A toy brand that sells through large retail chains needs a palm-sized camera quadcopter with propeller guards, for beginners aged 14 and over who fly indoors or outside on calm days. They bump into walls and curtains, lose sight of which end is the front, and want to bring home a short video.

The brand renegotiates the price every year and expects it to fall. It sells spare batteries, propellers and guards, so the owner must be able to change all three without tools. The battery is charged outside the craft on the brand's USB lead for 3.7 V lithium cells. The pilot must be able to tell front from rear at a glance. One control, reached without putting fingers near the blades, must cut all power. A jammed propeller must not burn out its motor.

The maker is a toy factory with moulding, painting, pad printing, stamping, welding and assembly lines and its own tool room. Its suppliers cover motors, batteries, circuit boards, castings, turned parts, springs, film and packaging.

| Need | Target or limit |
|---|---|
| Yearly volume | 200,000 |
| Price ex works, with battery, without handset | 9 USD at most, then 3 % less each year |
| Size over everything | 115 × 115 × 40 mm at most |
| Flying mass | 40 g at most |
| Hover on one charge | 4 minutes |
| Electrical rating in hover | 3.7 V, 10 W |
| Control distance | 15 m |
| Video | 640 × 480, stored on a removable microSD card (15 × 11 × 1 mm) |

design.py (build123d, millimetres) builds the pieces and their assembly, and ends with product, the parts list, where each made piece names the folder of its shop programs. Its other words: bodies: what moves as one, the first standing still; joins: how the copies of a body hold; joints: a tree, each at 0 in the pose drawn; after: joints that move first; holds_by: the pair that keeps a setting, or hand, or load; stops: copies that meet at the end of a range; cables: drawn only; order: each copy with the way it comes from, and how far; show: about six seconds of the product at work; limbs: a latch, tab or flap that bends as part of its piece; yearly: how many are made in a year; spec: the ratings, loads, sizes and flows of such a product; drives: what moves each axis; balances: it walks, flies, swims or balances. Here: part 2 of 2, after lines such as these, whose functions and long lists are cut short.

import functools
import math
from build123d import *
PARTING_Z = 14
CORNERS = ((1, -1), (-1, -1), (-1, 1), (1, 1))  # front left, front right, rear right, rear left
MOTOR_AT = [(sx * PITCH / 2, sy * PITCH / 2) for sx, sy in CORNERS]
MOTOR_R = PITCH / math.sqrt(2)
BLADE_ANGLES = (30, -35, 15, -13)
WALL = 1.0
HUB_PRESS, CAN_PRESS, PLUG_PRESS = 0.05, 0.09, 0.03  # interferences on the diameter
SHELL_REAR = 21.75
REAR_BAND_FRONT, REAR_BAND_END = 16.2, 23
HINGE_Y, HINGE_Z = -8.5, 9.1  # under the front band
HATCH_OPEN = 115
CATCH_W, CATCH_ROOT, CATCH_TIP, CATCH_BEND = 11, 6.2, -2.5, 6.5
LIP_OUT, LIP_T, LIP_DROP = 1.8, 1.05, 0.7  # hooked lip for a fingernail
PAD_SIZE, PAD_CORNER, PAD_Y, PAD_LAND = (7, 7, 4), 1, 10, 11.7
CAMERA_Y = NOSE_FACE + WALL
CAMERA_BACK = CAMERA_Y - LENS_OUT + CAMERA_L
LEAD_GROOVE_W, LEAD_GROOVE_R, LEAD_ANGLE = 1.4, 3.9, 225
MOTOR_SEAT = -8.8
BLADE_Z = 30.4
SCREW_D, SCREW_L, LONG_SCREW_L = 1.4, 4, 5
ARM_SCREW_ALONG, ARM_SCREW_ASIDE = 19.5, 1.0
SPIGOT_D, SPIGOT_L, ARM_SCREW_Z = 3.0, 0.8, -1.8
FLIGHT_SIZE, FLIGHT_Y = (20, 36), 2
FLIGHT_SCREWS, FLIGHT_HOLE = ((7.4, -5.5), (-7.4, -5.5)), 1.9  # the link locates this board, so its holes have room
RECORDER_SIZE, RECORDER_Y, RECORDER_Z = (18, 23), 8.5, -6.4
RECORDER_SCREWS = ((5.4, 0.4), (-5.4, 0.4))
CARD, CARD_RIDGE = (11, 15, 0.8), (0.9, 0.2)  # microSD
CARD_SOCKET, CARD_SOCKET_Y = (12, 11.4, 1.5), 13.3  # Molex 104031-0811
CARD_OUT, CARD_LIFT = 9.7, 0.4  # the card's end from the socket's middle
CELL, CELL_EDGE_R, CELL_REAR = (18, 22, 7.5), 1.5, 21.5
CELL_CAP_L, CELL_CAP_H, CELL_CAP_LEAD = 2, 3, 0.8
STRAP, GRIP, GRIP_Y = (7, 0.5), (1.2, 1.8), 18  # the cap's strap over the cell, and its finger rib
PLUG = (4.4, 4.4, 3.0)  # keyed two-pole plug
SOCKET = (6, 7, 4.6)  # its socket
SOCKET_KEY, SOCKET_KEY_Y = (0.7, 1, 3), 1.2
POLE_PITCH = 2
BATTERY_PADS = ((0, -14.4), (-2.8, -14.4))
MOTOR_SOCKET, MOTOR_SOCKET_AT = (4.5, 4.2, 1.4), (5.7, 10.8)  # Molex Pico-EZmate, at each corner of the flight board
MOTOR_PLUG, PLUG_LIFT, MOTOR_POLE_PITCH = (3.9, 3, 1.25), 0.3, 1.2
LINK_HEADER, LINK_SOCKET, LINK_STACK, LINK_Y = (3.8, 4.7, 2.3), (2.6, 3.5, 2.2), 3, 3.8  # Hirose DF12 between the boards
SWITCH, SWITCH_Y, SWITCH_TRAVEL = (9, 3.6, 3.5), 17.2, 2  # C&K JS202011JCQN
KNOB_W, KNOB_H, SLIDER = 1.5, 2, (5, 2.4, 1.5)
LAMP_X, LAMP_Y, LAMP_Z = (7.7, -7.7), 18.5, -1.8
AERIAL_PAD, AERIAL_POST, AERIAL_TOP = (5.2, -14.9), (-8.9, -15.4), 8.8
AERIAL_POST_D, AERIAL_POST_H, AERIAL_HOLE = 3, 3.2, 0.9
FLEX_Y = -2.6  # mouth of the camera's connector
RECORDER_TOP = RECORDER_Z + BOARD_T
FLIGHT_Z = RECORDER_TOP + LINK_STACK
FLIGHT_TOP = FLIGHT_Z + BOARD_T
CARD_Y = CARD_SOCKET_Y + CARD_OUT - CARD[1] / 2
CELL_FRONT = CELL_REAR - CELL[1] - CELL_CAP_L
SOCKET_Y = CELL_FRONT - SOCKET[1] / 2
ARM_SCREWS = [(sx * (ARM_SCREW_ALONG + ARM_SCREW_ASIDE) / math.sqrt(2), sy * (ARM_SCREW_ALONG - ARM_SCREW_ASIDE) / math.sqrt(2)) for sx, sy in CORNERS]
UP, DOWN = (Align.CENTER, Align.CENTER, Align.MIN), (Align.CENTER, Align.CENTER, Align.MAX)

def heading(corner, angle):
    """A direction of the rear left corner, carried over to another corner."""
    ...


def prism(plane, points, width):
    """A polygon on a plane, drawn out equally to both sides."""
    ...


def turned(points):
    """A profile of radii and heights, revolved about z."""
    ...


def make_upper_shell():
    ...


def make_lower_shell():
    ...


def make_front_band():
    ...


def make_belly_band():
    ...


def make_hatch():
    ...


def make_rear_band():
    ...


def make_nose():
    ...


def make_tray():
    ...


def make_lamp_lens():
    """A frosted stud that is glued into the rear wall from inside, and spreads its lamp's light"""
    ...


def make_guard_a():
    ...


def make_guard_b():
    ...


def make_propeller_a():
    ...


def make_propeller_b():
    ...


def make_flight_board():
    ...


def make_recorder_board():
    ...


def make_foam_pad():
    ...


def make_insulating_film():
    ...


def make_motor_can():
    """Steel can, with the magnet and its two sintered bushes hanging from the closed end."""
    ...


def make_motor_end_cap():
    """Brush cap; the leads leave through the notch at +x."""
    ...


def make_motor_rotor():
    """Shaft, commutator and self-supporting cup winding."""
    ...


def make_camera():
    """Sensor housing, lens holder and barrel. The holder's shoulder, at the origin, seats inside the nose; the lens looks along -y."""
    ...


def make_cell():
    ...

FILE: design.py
def make_cell_cap():
    """The cap over the cell's protection board, with its keyed plug, and a strap with the rib by which a finger draws the cell."""
    top, grip = CELL[2] + STRAP[1], GRIP_Y - CELL_FRONT
    with BuildPart() as part:
        Box(CELL[0], CELL_CAP_L, CELL_CAP_H, align=(Align.CENTER, Align.MIN, Align.MIN))
        chamfer(part.edges().filter_by(Axis.Z).group_by(Axis.Y)[0], CELL_CAP_LEAD)
        add(prism(Plane.YZ, [(0, 0), (CELL_CAP_L, 0), (CELL_CAP_L, CELL[2]), (grip + GRIP[0], CELL[2]), (grip + GRIP[0], top + GRIP[1]), (grip, top + GRIP[1]), (grip, top), (0, top)], STRAP[0]))
        with Locations((0, -PLUG[1] / 2, SOCKET[2] / 2)):
            Box(*PLUG)
            with Locations((0, 0, PLUG[2] / 2)):
                Box(1, PLUG[1], 0.6)
    return part.part


def make_battery_socket():
    with BuildPart() as part:
        Box(*SOCKET, align=UP)
        with Locations((0, SOCKET_KEY_Y, 0)):  # keys
            Box(SOCKET[0] + 2 * SOCKET_KEY[0], *SOCKET_KEY[1:], align=UP)
        with Locations((0, SOCKET[1] / 2 - PLUG[1] / 2, SOCKET[2] / 2)):
            Box(PLUG[0] - PLUG_PRESS, PLUG[1] + 0.2, PLUG[2] - PLUG_PRESS, mode=Mode.SUBTRACT)
            with Locations((0, 0, PLUG[2] / 2)):
                Box(1.1, PLUG[1] + 0.2, 0.7, mode=Mode.SUBTRACT)
    return part.part


def make_motor_socket():
    """The plug goes in from above, and its leads leave toward +x."""
    with BuildPart() as part:
        Box(*MOTOR_SOCKET, align=UP)
        with Locations((MOTOR_SOCKET[0] / 2, 0, PLUG_LIFT)):
            Box(MOTOR_PLUG[0], MOTOR_PLUG[1] - PLUG_PRESS, 2, align=(Align.MAX, Align.CENTER, Align.MIN), mode=Mode.SUBTRACT)
            with Locations((-MOTOR_PLUG[0] / 2, 0, 0)):
                Box(0.9, MOTOR_PLUG[1] + 0.6, 2, align=UP, mode=Mode.SUBTRACT)
    return part.part


def make_motor_plug():
    with BuildPart() as part:
        Box(*MOTOR_PLUG, align=UP)
        Box(0.9 + PLUG_PRESS, MOTOR_PLUG[1] + 0.5, MOTOR_PLUG[2], align=UP)  # keys
    return part.part


def make_link_socket():
    with BuildPart() as part:
        Box(*LINK_SOCKET, align=UP)
        Box(*LINK_HEADER[:2], LINK_STACK - LINK_HEADER[2], align=UP)
        chamfer(part.edges().group_by(Axis.Z)[-1], 0.3)
    return part.part


def make_link_header():
    """It hangs under the flight board."""
    with BuildPart() as part:
        Box(*LINK_HEADER, align=DOWN)
        with Locations((0, 0, LINK_SOCKET[2] - LINK_STACK + 0.1)):
            Box(LINK_SOCKET[0] - PLUG_PRESS, LINK_SOCKET[1] - PLUG_PRESS, LINK_SOCKET[2], align=DOWN, mode=Mode.SUBTRACT)
    return part.part


def make_switch_body():
    """It hangs under the recorder board."""
    with BuildPart() as part:
        Box(*SWITCH, align=DOWN)
        with Locations((0, 0, 0.35 - SWITCH[2])):
            Box(SLIDER[0] + SWITCH_TRAVEL, SLIDER[1] + 0.1, SLIDER[2] + 0.1, align=UP, mode=Mode.SUBTRACT)
            Box(KNOB_W + SWITCH_TRAVEL + 0.2, KNOB_W + 0.1, 1, align=DOWN, mode=Mode.SUBTRACT)
    return part.part


def make_switch_slider():
    with BuildPart() as part:
        with Locations((0, 0, 0.4 - SWITCH[2])):
            Box(*SLIDER, align=UP)
            Box(KNOB_W, KNOB_W, KNOB_H + 0.4, align=DOWN)
    return part.part


def make_card_socket():
    with BuildPart() as part:
        Box(*CARD_SOCKET, align=UP)
        with Locations((0, CARD_Y - CARD_SOCKET_Y, CARD_LIFT)):
            Box(CARD[0] - PLUG_PRESS, CARD[1], CARD[2] - PLUG_PRESS, align=UP, mode=Mode.SUBTRACT)
    return part.part


def make_card():
    with BuildPart() as part:
        with BuildSketch():
            RectangleRounded(*CARD[:2], 0.8)
        extrude(amount=CARD[2])
        with Locations((0, (CARD[1] - CARD_RIDGE[0]) / 2, CARD[2])):  # ridge for a fingernail
            Box(CARD[0] - 2, *CARD_RIDGE, align=UP)
    return part.part


def screw(length):
    """Pan-head tapping screw for plastics."""
    r = SCREW_D / 2
    with BuildPart() as part:
        add(turned([(0, -length), (0.15, -length), (r, 1.12 - length), (r, 0), (1.35, 0), (1.35, 0.67), (0.95, 1.16), (0, 1.16)]))
        with Locations((0, 0, 1.16)):
            Box(1.4, 0.35, 1.2, mode=Mode.SUBTRACT)
            Box(0.35, 1.4, 1.2, mode=Mode.SUBTRACT)
    return part.part


def make_screw():
    return screw(SCREW_L)


def make_long_screw():
    return screw(LONG_SCREW_L)


def at(x=0, y=0, z=0, turn=0):
    """A place, with z measured from the parting plane."""
    return Location((x, y, PARTING_Z + z), (0, 0, turn))


if __name__ == "__main__":
    can, end_cap, rotor = make_motor_can(), make_motor_end_cap(), make_motor_rotor()
    short_screw, long_screw = make_screw(), make_long_screw()
    screws = [at(*xy, ARM_SCREW_Z) * Rot(180, 0, 0) for xy in ARM_SCREWS] + [at(*xy, RECORDER_TOP) for xy in RECORDER_SCREWS]
    motors = [at(*xy, MOTOR_SEAT, heading(corner, LEAD_ANGLE)) for xy, corner in zip(MOTOR_AT, CORNERS)]
    lens, socket, motor_plug = make_lamp_lens(), make_motor_socket(), make_motor_plug()
    sockets = [at(sx * MOTOR_SOCKET_AT[0], sy * MOTOR_SOCKET_AT[1], FLIGHT_TOP, 90 - sx * 90) for sx, sy in CORNERS]
    hubs = [Location((*xy, BLADE_Z), (0, 0, angle)) for xy, angle in zip(MOTOR_AT, BLADE_ANGLES)]
    assembly = Compound(children=[
        at() * make_lower_shell(),  # Lower shell-1
        at() * make_upper_shell(),  # Upper shell-1
        at() * make_front_band(),  # Front band-1
        at() * make_belly_band(),  # Belly band-1
        at() * make_nose(),  # Nose cap-1
        at() * make_hatch(),  # Hatch-1
        at() * make_rear_band(),  # Rear band-1
        at(0, PAD_Y, PAD_LAND - PAD_SIZE[2]) * make_foam_pad(),  # Foam pad-1
        at() * make_tray(),  # Battery tray-1
        *[at(x, SHELL_REAR - WALL, LAMP_Z) * Rot(-90, 0, 0) * lens for x in LAMP_X],  # Lamp lens
        at(*MOTOR_AT[0], 0, 180) * make_guard_a(),  # Front guard A-1
        at(*MOTOR_AT[1], 0, 180) * make_guard_b(),  # Front guard B-1
        at(*MOTOR_AT[2]) * make_guard_a(),  # Rear guard A-1
        at(*MOTOR_AT[3]) * make_guard_b(),  # Rear guard B-1
        hubs[0] * make_propeller_a(),  # Front propeller A-1
        hubs[1] * make_propeller_b(),  # Front propeller B-1
        hubs[2] * make_propeller_a(),  # Rear propeller A-1
        hubs[3] * make_propeller_b(),  # Rear propeller B-1
        *[place * can for place in motors],  # Motor can
        *[place * end_cap for place in motors],  # Motor end cap
        *[place * rotor for place in motors],  # Motor rotor
        at(0, FLIGHT_Y, FLIGHT_Z) * make_flight_board(),  # Flight board-1
        at(0, RECORDER_Y, RECORDER_Z) * make_recorder_board(),  # Recorder board-1
        *[place * socket for place in sockets],  # Motor socket
        *[place * Pos((MOTOR_SOCKET[0] - MOTOR_PLUG[0]) / 2, 0, PLUG_LIFT) * motor_plug for place in sockets],  # Motor plug
        at(0, LINK_Y, FLIGHT_Z) * make_link_header(),  # Link header-1
        at(0, LINK_Y, RECORDER_TOP) * make_link_socket(),  # Link socket-1
        at(0, SWITCH_Y, RECORDER_Z) * make_switch_body(),  # Switch body-1
        at(-SWITCH_TRAVEL / 2, SWITCH_Y, RECORDER_Z) * make_switch_slider(),  # Switch slider-1
        at(0, CARD_SOCKET_Y, RECORDER_TOP) * make_card_socket(),  # Card socket-1
        at(0, CARD_SOCKET_Y, RECORDER_TOP + CARD_SOCKET[2]) * make_insulating_film(),  # Insulating film-1
        at(0, CARD_Y, RECORDER_TOP + CARD_LIFT) * make_card(),  # Memory card-1
        at(0, CAMERA_Y) * make_camera(),  # Camera head-1
        at(0, CELL_FRONT + CELL_CAP_L, WALL) * make_cell(),  # Cell-1
        at(0, CELL_FRONT, WALL) * make_cell_cap(),  # Cell cap-1
        at(0, SOCKET_Y, WALL) * make_battery_socket(),  # Battery socket-1
        *[place * short_screw for place in screws],  # Screw
        *[at(*xy, FLIGHT_TOP + WALL) * long_screw for xy in FLIGHT_SCREWS],  # Long screw
    ])

ROTORS = ("front left", "front right", "rear right", "rear left")
PROPELLERS = ("Front propeller A-1", "Front propeller B-1", "Rear propeller A-1", "Rear propeller B-1")
GUARDS = ("Front guard A-1", "Front guard B-1", "Rear guard A-1", "Rear guard B-1")
MOTOR_SOCKETS, MOTOR_PLUGS = ([f"Motor {part}-{k}" for k in (1, 2, 3, 4)] for part in ("socket", "plug"))
SPIN = (-1, 1, -1, 1)
PARKED = {ROTORS[k]: SPIN[k] * 90 - BLADE_ANGLES[k] for k in (2, 3)}  # the rear blades stand fore and aft for the hatch to pass
BLUE, BLACK = "#2bb2f0 plastic", "#26262a plastic"
MOTOR = "coreless brushed motor 0617, 3.7 V, 45000 rpm free, 1.1 A loaded, in handed pairs"
BATTERY = "lithium-polymer cell 751822, 3.7 V 200 mAh, 25C steady and 50C for 10 s, with protection, thermistor and keyed plug"
SLIDE_SWITCH = "slide switch JS202011JCQN, two positions with detent, 6 V 0.3 A"
ABOVE, BELOW, AHEAD, BEHIND = [0, 0, 1], [0, 0, -1], [0, -1, 0], [0, 1, 0]


def lead(d, colour, points):
    """A wire on the frame, through points with their directions; z is measured from the parting plane."""
    return {"d": d, "finish": colour + " plastic", "through": [["frame", [x, y, PARTING_Z + z], list(way)] for (x, y, z), way in points]}


def motor_lead(k, pole):
    """From the end cap up the pod's groove, along the arm past its screw boss, to its plug on the flight board."""
    sx, sy = CORNERS[k]
    lane = sx * sy * (pole - 0.5)
    aside = -lane / 2

    def on_arm(u, v, z):
        return sx * (u + v) / math.sqrt(2), sy * (u - v) / math.sqrt(2), z

    inward = on_arm(-1, 0, 0)
    colour = (("red", "blue"), ("white", "black"))[k % 2][pole]
    plug = (sx * (MOTOR_SOCKET_AT[0] + MOTOR_SOCKET[0] / 2), sy * (MOTOR_SOCKET_AT[1] + lane * MOTOR_POLE_PITCH), FLIGHT_TOP + PLUG_LIFT + MOTOR_PLUG[2] / 2)
    return lead(0.45, colour, [
        (on_arm(MOTOR_R - 2.6, aside, MOTOR_SEAT + 0.35), on_arm(-0.8, 0, 0.6)),
        (on_arm(MOTOR_R - 3.4, aside, MOTOR_SEAT + 2.1), ABOVE),
        (on_arm(MOTOR_R - 3.4, aside, -2.7), ABOVE),
        (on_arm(MOTOR_R - 5.3, aside, -0.8), inward),
        (on_arm(ARM_SCREW_ALONG + 2, aside - 2, -0.8), inward),
        (on_arm(ARM_SCREW_ALONG - 2, aside - 2, -0.8), inward),
        (plug, (-sx, 0, 0)),
    ])


# Supply: one protected lithium-polymer cell, 3.7 V 200 mAh, 5 A steady and 10 A for 10 s, charged outside. The craft takes
# 3 A in hover, which empties it in 4 minutes, 4.6 A at full thrust, and 9.4 A at most with four motors at rest.
# It runs through the plug (9 A steady, 15 A peak) and two 22 AWG leads to the flight board's main MOSFET (Q5, 35 A).
# Stop: the slide switch in the belly, clear of the blades. Through the link, one pole works that MOSFET's gate and the other
# feeds both regulators (0.18 A). Off, it cuts everything without the controller's help, and the cell may stay aboard.
# Motors: each 1.1 A (2.3 A stalled) from the switched rail, on two leads through its arm to a 3 A plug, and switched low by its
# own 5 A MOSFET (Q1 to Q4), which a pull-down holds off in reset. The controller reads a 20 milliohm shunt under each, and cuts
# a motor that draws over 1.6 A, or seven tenths of its stalled current at that duty, for 0.3 s: a jam warms it by 3 degrees.
# 3.0 V, 60 mA, from the flight board's regulator: controller, inertial sensor, radio with its aerial, two lamps at the tail.
# Recorder: 3.7 V, 120 mA, from the switch; ground and trigger through the link between the boards. Its own 3.0 V regulator feeds
# video chip, flash, card, and the camera head through the flex tail. There are no brakes or encoders.
cables = [
    *[motor_lead(k, pole) for k in range(4) for pole in (0, 1)],
    *[lead(1.2, colour, [
        ((side * POLE_PITCH / 2, SOCKET_Y - SOCKET[1] / 2, WALL + SOCKET[2] / 2), AHEAD),
        ((x, y, FLIGHT_TOP), BELOW),
    ]) for (x, y), side, colour in zip(BATTERY_PADS, (1, -1), ("red", "black"))],
    lead(0.2, "amber", [
        ((0, CAMERA_BACK, -3), BEHIND),
        ((0, CAMERA_BACK + 3, -5), BELOW),
        ((0, CAMERA_BACK + 8.2, -8), BEHIND),
        ((0, FLEX_Y - 1.5, RECORDER_TOP + 0.25), BEHIND),
        ((0, FLEX_Y, RECORDER_TOP + 0.1), BEHIND),
    ]),
    lead(0.5, "white", [  # aerial: a quarter wave of solid wire, arched through the hollow behind the nose, 15 mm ahead of the cell's foil
        ((*AERIAL_PAD, FLIGHT_TOP), (0.3, 0, 1)),
        ((-AERIAL_POST[0], AERIAL_POST[1], AERIAL_POST_H + 0.4), ABOVE),
        ((0, AERIAL_POST[1], AERIAL_TOP), (-1, 0, 0)),
        ((*AERIAL_POST, AERIAL_POST_H + 0.4), BELOW),
        ((*AERIAL_POST, WALL + 0.5), BELOW),
    ]),
]

product = {
    "name": "Explorer Mini UFO camera quadcopter",
    "yearly": 200000,
    "pieces": {
        "Lower shell": {"folder": "lower_shell", "material": "ABS", "finish": BLACK},
        "Upper shell": {"folder": "upper_shell", "material": "ABS", "finish": BLACK},
        "Front band": {"folder": "front_band", "material": "ABS", "finish": BLUE},
        "Belly band": {"folder": "belly_band", "material": "ABS", "finish": BLUE},
        "Nose cap": {"folder": "nose_cap", "material": "ABS", "finish": BLACK},
        "Hatch": {"folder": "hatch", "material": "ABS", "finish": BLACK},
        "Rear band": {"folder": "rear_band", "material": "ABS", "finish": BLUE},
        "Battery tray": {"folder": "battery_tray", "material": "ABS", "finish": BLACK},
        "Lamp lens": {"folder": "lamp_lens", "material": "acrylic", "finish": "clear"},
        "Front guard A": {"folder": "guard_a", "material": "PA6", "finish": BLUE},
        "Front guard B": {"folder": "guard_b", "material": "PA6", "finish": BLUE},
        "Rear guard A": {"folder": "guard_a", "material": "PA6", "finish": BLACK},
        "Rear guard B": {"folder": "guard_b", "material": "PA6", "finish": BLACK},
        "Front propeller A": {"folder": "propeller_a", "material": "PA6", "finish": BLUE},
        "Front propeller B": {"folder": "propeller_b", "material": "PA6", "finish": BLUE},
        "Rear propeller A": {"folder": "propeller_a", "material": "PA6", "finish": BLACK},
        "Rear propeller B": {"folder": "propeller_b", "material": "PA6", "finish": BLACK},
        "Flight board": {"folder": "flight_board", "material": "FR4", "finish": "green"},
        "Recorder board": {"folder": "recorder_board", "material": "FR4", "finish": "green"},
        "Foam pad": {"folder": "foam_pad", "material": "foam", "finish": "dark grey foam"},
        "Insulating film": {"folder": "insulating_film", "material": "PET", "finish": "#d9962a plastic"},
        "Motor can": {"bought": MOTOR, "material": "steel", "finish": "nickel", "grams": 1.6},
        "Motor end cap": {"bought": MOTOR, "material": "PA6", "finish": "white plastic", "grams": 0.1},
        "Motor rotor": {"bought": MOTOR, "material": "steel", "finish": "copper", "grams": 0.4},  # copper winding on a steel shaft
        "Camera head": {"bought": "camera module 0.3 MP, 8 x 8, 3 V 20 mA, with ten-way flex tail", "material": "PC", "finish": "black plastic", "grams": 0.3},
        "Cell": {"bought": BATTERY, "material": "aluminium", "finish": "aluminium", "grams": 5.6},  # a soft pouch of laminated foil
        "Cell cap": {"bought": BATTERY, "material": "PA6", "finish": "white plastic", "grams": 0.4},
        "Battery socket": {"bought": "keyed two-pole battery socket BT2.0, 1 mm solid pins, 9 A steady and 15 A peak, with 22 AWG leads", "material": "PA6", "finish": "white plastic", "grams": 0.3},
        "Motor socket": {"bought": "socket Pico-EZmate 78171-0002, two poles, 3 A", "material": "PA6", "finish": "black plastic", "grams": 0.03},
        "Motor plug": {"bought": "keyed plug Pico-EZmate 78172-0002, two poles, 3 A, crimped on its leads", "material": "PA6", "finish": "white plastic", "grams": 0.02},
        "Link header": {"bought": "board-to-board header DF12E(3.0)-10DP, 0.3 A a way", "material": "PA6", "finish": "white plastic", "grams": 0.04},
        "Link socket": {"bought": "board-to-board socket DF12C(3.0)-10DS, 0.3 A a way", "material": "PA6", "finish": "white plastic", "grams": 0.04},
        "Switch body": {"bought": SLIDE_SWITCH, "material": "PA6", "finish": "stainless steel", "grams": 0.2},
        "Switch slider": {"bought": SLIDE_SWITCH, "material": "PA6", "finish": "black plastic", "grams": 0.03},
        "Card socket": {"bought": "microSD socket, push-pull", "material": "stainless steel 304", "finish": "stainless steel", "grams": 0.3},
        "Memory card": {"bought": "microSD card 1 GB", "material": "PC", "finish": "black plastic", "grams": 0.25},
        "Screw": {"bought": f"TAPPING {SCREW_D}x{SCREW_L}"},
        "Long screw": {"bought": f"TAPPING {SCREW_D}x{LONG_SCREW_L}"},
    },
    "bodies": {
        "frame": ["Lower shell-1"],
        "hatch": ["Hatch-1", "Rear band-1", "Foam pad-1"],
        "slider": ["Switch slider-1"],
        **{name + " rotor": [f"Motor rotor-{k + 1}", PROPELLERS[k]] for k, name in enumerate(ROTORS)},
    },
    "joins": [
        ["Front band-1", "Upper shell-1", "glue"],
        ["Belly band-1", "Lower shell-1", "glue"],
        ["Rear band-1", "Hatch-1", "glue"],
        ["Foam pad-1", "Hatch-1", "glue"],  # self-adhesive, as is the film
        ["Camera head-1", "Nose cap-1", "glue"],
        ["Battery socket-1", "Battery tray-1", "glue"],
        ["Cell cap-1", "Battery socket-1", "press"],  # plugged: the contacts' springs hold it
        *[[f"Lamp lens-{k}", "Lower shell-1", "glue"] for k in (1, 2)],
        *[[name, "Recorder board-1", "solder"] for name in ("Card socket-1", "Link socket-1", "Switch body-1")],
        *[[name, "Flight board-1", "solder"] for name in ("Link header-1", *MOTOR_SOCKETS)],
        *[[plug, name, "press"] for plug, name in zip(("Link header-1", *MOTOR_PLUGS), ("Link socket-1", *MOTOR_SOCKETS))],  # plugged
        ["Insulating film-1", "Card socket-1", "glue"],
        ["Memory card-1", "Card socket-1", "press"],  # pushed in under the contacts' springs
        *[[f"Motor can-{k}", "Lower shell-1", "press"] for k in (1, 2, 3, 4)],  # on crush ribs, and shut in by the guard's cap
        *[[name, "Lower shell-1", "snap"] for name in GUARDS],  # the pod's hook laps the eye by 0.38; pressed in by a nail, it lets the guard lift off freely
        *[[name, f"Motor rotor-{k + 1}", "press"] for k, name in enumerate(PROPELLERS)],  # on three flats in the bore
    ],
    "joints": [
        *[{"name": name, "type": "hinge", "on": "frame", "moves": name + " rotor", "at": [*xy, BLADE_Z], "axis": ABOVE} for name, xy in zip(ROTORS, MOTOR_AT)],
        # The axle is shut in between the tray's forks and the upper shell. Open, the hatch leans past upright and stays, with its
        # front corners on the band, 5.3 mm from the axle. Shut, the foam pad takes up the catch's play.
        {"name": "hatch", "type": "hinge", "on": "frame", "moves": "hatch", "at": [0, HINGE_Y, PARTING_Z + HINGE_Z], "axis": [1, 0, 0], "range": [0, HATCH_OPEN], "after": {"catch": CATCH_BEND, **PARKED}, "holds_by": ["Rear band-1", "Lower shell-1"]},
        {"name": "power", "type": "slide", "on": "frame", "moves": "slider", "at": [0, SWITCH_Y, PARTING_Z + RECORDER_Z - SWITCH[2]], "axis": [1, 0, 0], "range": [0, SWITCH_TRAVEL], "holds_by": ["Switch body-1", "Switch slider-1"]},
    ],
    "limbs": [{"name": "catch", "of": "Rear band-1", "box": [[-CATCH_W / 2 - 0.3, SHELL_REAR - 1, CATCH_TIP - LIP_DROP - 0.5], [CATCH_W / 2 + 0.3, REAR_BAND_END + LIP_OUT + 0.5, CATCH_ROOT]], "at": [0, REAR_BAND_END - WALL / 2, PARTING_Z + CATCH_ROOT], "axis": [1, 0, 0], "range": [0, CATCH_BEND]}],
    "stops": [
        {"joint": "hatch", "at": HATCH_OPEN, "between": ["Hatch-1", "Front band-1"]},
        *[{"joint": "power", "at": end, "between": ["Switch slider-1", "Switch body-1"]} for end in (0, SWITCH_TRAVEL)],
    ],
    "drives": [{"joint": name, "by": [f"Motor can-{k + 1}", f"Motor rotor-{k + 1}"], "rated": 0.0006, "peak": 0.0015, "speed": 162000, "brake": False} for k, name in enumerate(ROTORS)],
    "balances": True,  # it flies
    "cables": cables,
    "order": [
        {"put": ["Lower shell-1"]},
        {"put": ["Belly band-1"], "from": BELOW, "travel": 15},
        {"put": ["Lamp lens-1", "Lamp lens-2"], "path": [[0, -2.2, 0], [0, 0, 8]]},
        {"group": "recorder", "steps": [
            {"put": ["Recorder board-1"]},
            {"put": ["Card socket-1", "Link socket-1"], "from": ABOVE, "travel": 5},
            {"put": ["Switch body-1", "Switch slider-1"], "from": BELOW, "travel": 8},
            {"put": ["Insulating film-1"], "from": ABOVE, "travel": 5},
        ]},
        {"put": ["@recorder"], "from": ABOVE, "travel": 20},
        {"put": ["Screw-5", "Screw-6"], "from": ABOVE, "travel": 15},
        {"group": "nose", "steps": [{"put": ["Nose cap-1"]}, {"put": ["Camera head-1"], "from": BEHIND, "travel": 10}]},
        {"put": ["@nose"], "from": ABOVE, "travel": 20},
        {"group": "flight", "steps": [
            {"put": ["Flight board-1"]},
            {"put": MOTOR_SOCKETS, "from": ABOVE, "travel": 5},
            {"put": ["Link header-1"], "from": BELOW, "travel": 5},
        ]},
        {"put": ["@flight"], "from": ABOVE, "travel": 20},
        *[{"put": [f"Motor can-{k}", f"Motor end cap-{k}", f"Motor rotor-{k}"], "from": ABOVE, "travel": 15} for k in (1, 2, 3, 4)],
        {"put": MOTOR_PLUGS, "from": ABOVE, "travel": 8},
        {"put": ["Battery tray-1"], "from": ABOVE, "travel": 20},
        {"put": ["Long screw-1", "Long screw-2"], "from": ABOVE, "travel": 20},
        {"put": ["Battery socket-1"], "from": ABOVE, "travel": 10},  # its formed leads drop into the flight board's holes ahead of the tray, and are then soldered from above
        {"group": "hatch", "steps": [
            {"put": ["Hatch-1"]},
            {"put": ["Foam pad-1"], "from": BELOW, "travel": 18},
        ]},
        {"group": "top", "steps": [
            {"put": ["Upper shell-1"]},
            {"put": ["Front band-1"], "from": ABOVE, "travel": 15},
            {"put": ["@hatch"], "from": BEHIND, "travel": 45},
        ]},
        {"put": ["@top"], "from": ABOVE, "travel": 20},
        {"put": [f"Screw-{k}" for k in (1, 2, 3, 4)], "from": BELOW, "travel": 18},
        {"put": ["Cell-1", "Cell cap-1"], "from": BEHIND, "travel": 35},  # with the switch off
        {"put": ["Rear band-1"], "from": ABOVE, "travel": 20},  # glued with the hatch shut, which sets its catch to the barb
        *[{"put": [name], "from": ABOVE, "travel": 25} for name in GUARDS],
        {"put": list(PROPELLERS), "from": ABOVE, "travel": 15},
        {"put": ["Memory card-1"], "from": BEHIND, "travel": 18},
    ],
    "show": [
        {"move": {"power": SWITCH_TRAVEL}, "seconds": 0.2},
        {"light": True, "seconds": 0.2},
        {"move": {name: 720 * way for name, way in zip(ROTORS, SPIN)}, "seconds": 1},
        {"move": {name: 3600 * way for name, way in zip(ROTORS, SPIN)}, "seconds": 2.2, "steady": True},
        {"move": {name: 3960 * way + PARKED.get(name, 0) for name, way in zip(ROTORS, SPIN)}, "seconds": 0.8},
        {"move": {"power": 0}, "light": False, "seconds": 0.2},
        {"move": {"catch": CATCH_BEND}, "seconds": 0.2},
        {"move": {"hatch": HATCH_OPEN}, "seconds": 0.8},
        {"move": {"hatch": 0}, "seconds": 0.7},
        {"move": {"catch": 0}, "seconds": 0.2},
    ],
    "spec": {"grams": 29, "size": [104, 102, 35], "volts": 3.7, "watts": 10, "run_hours": 0.067},
}
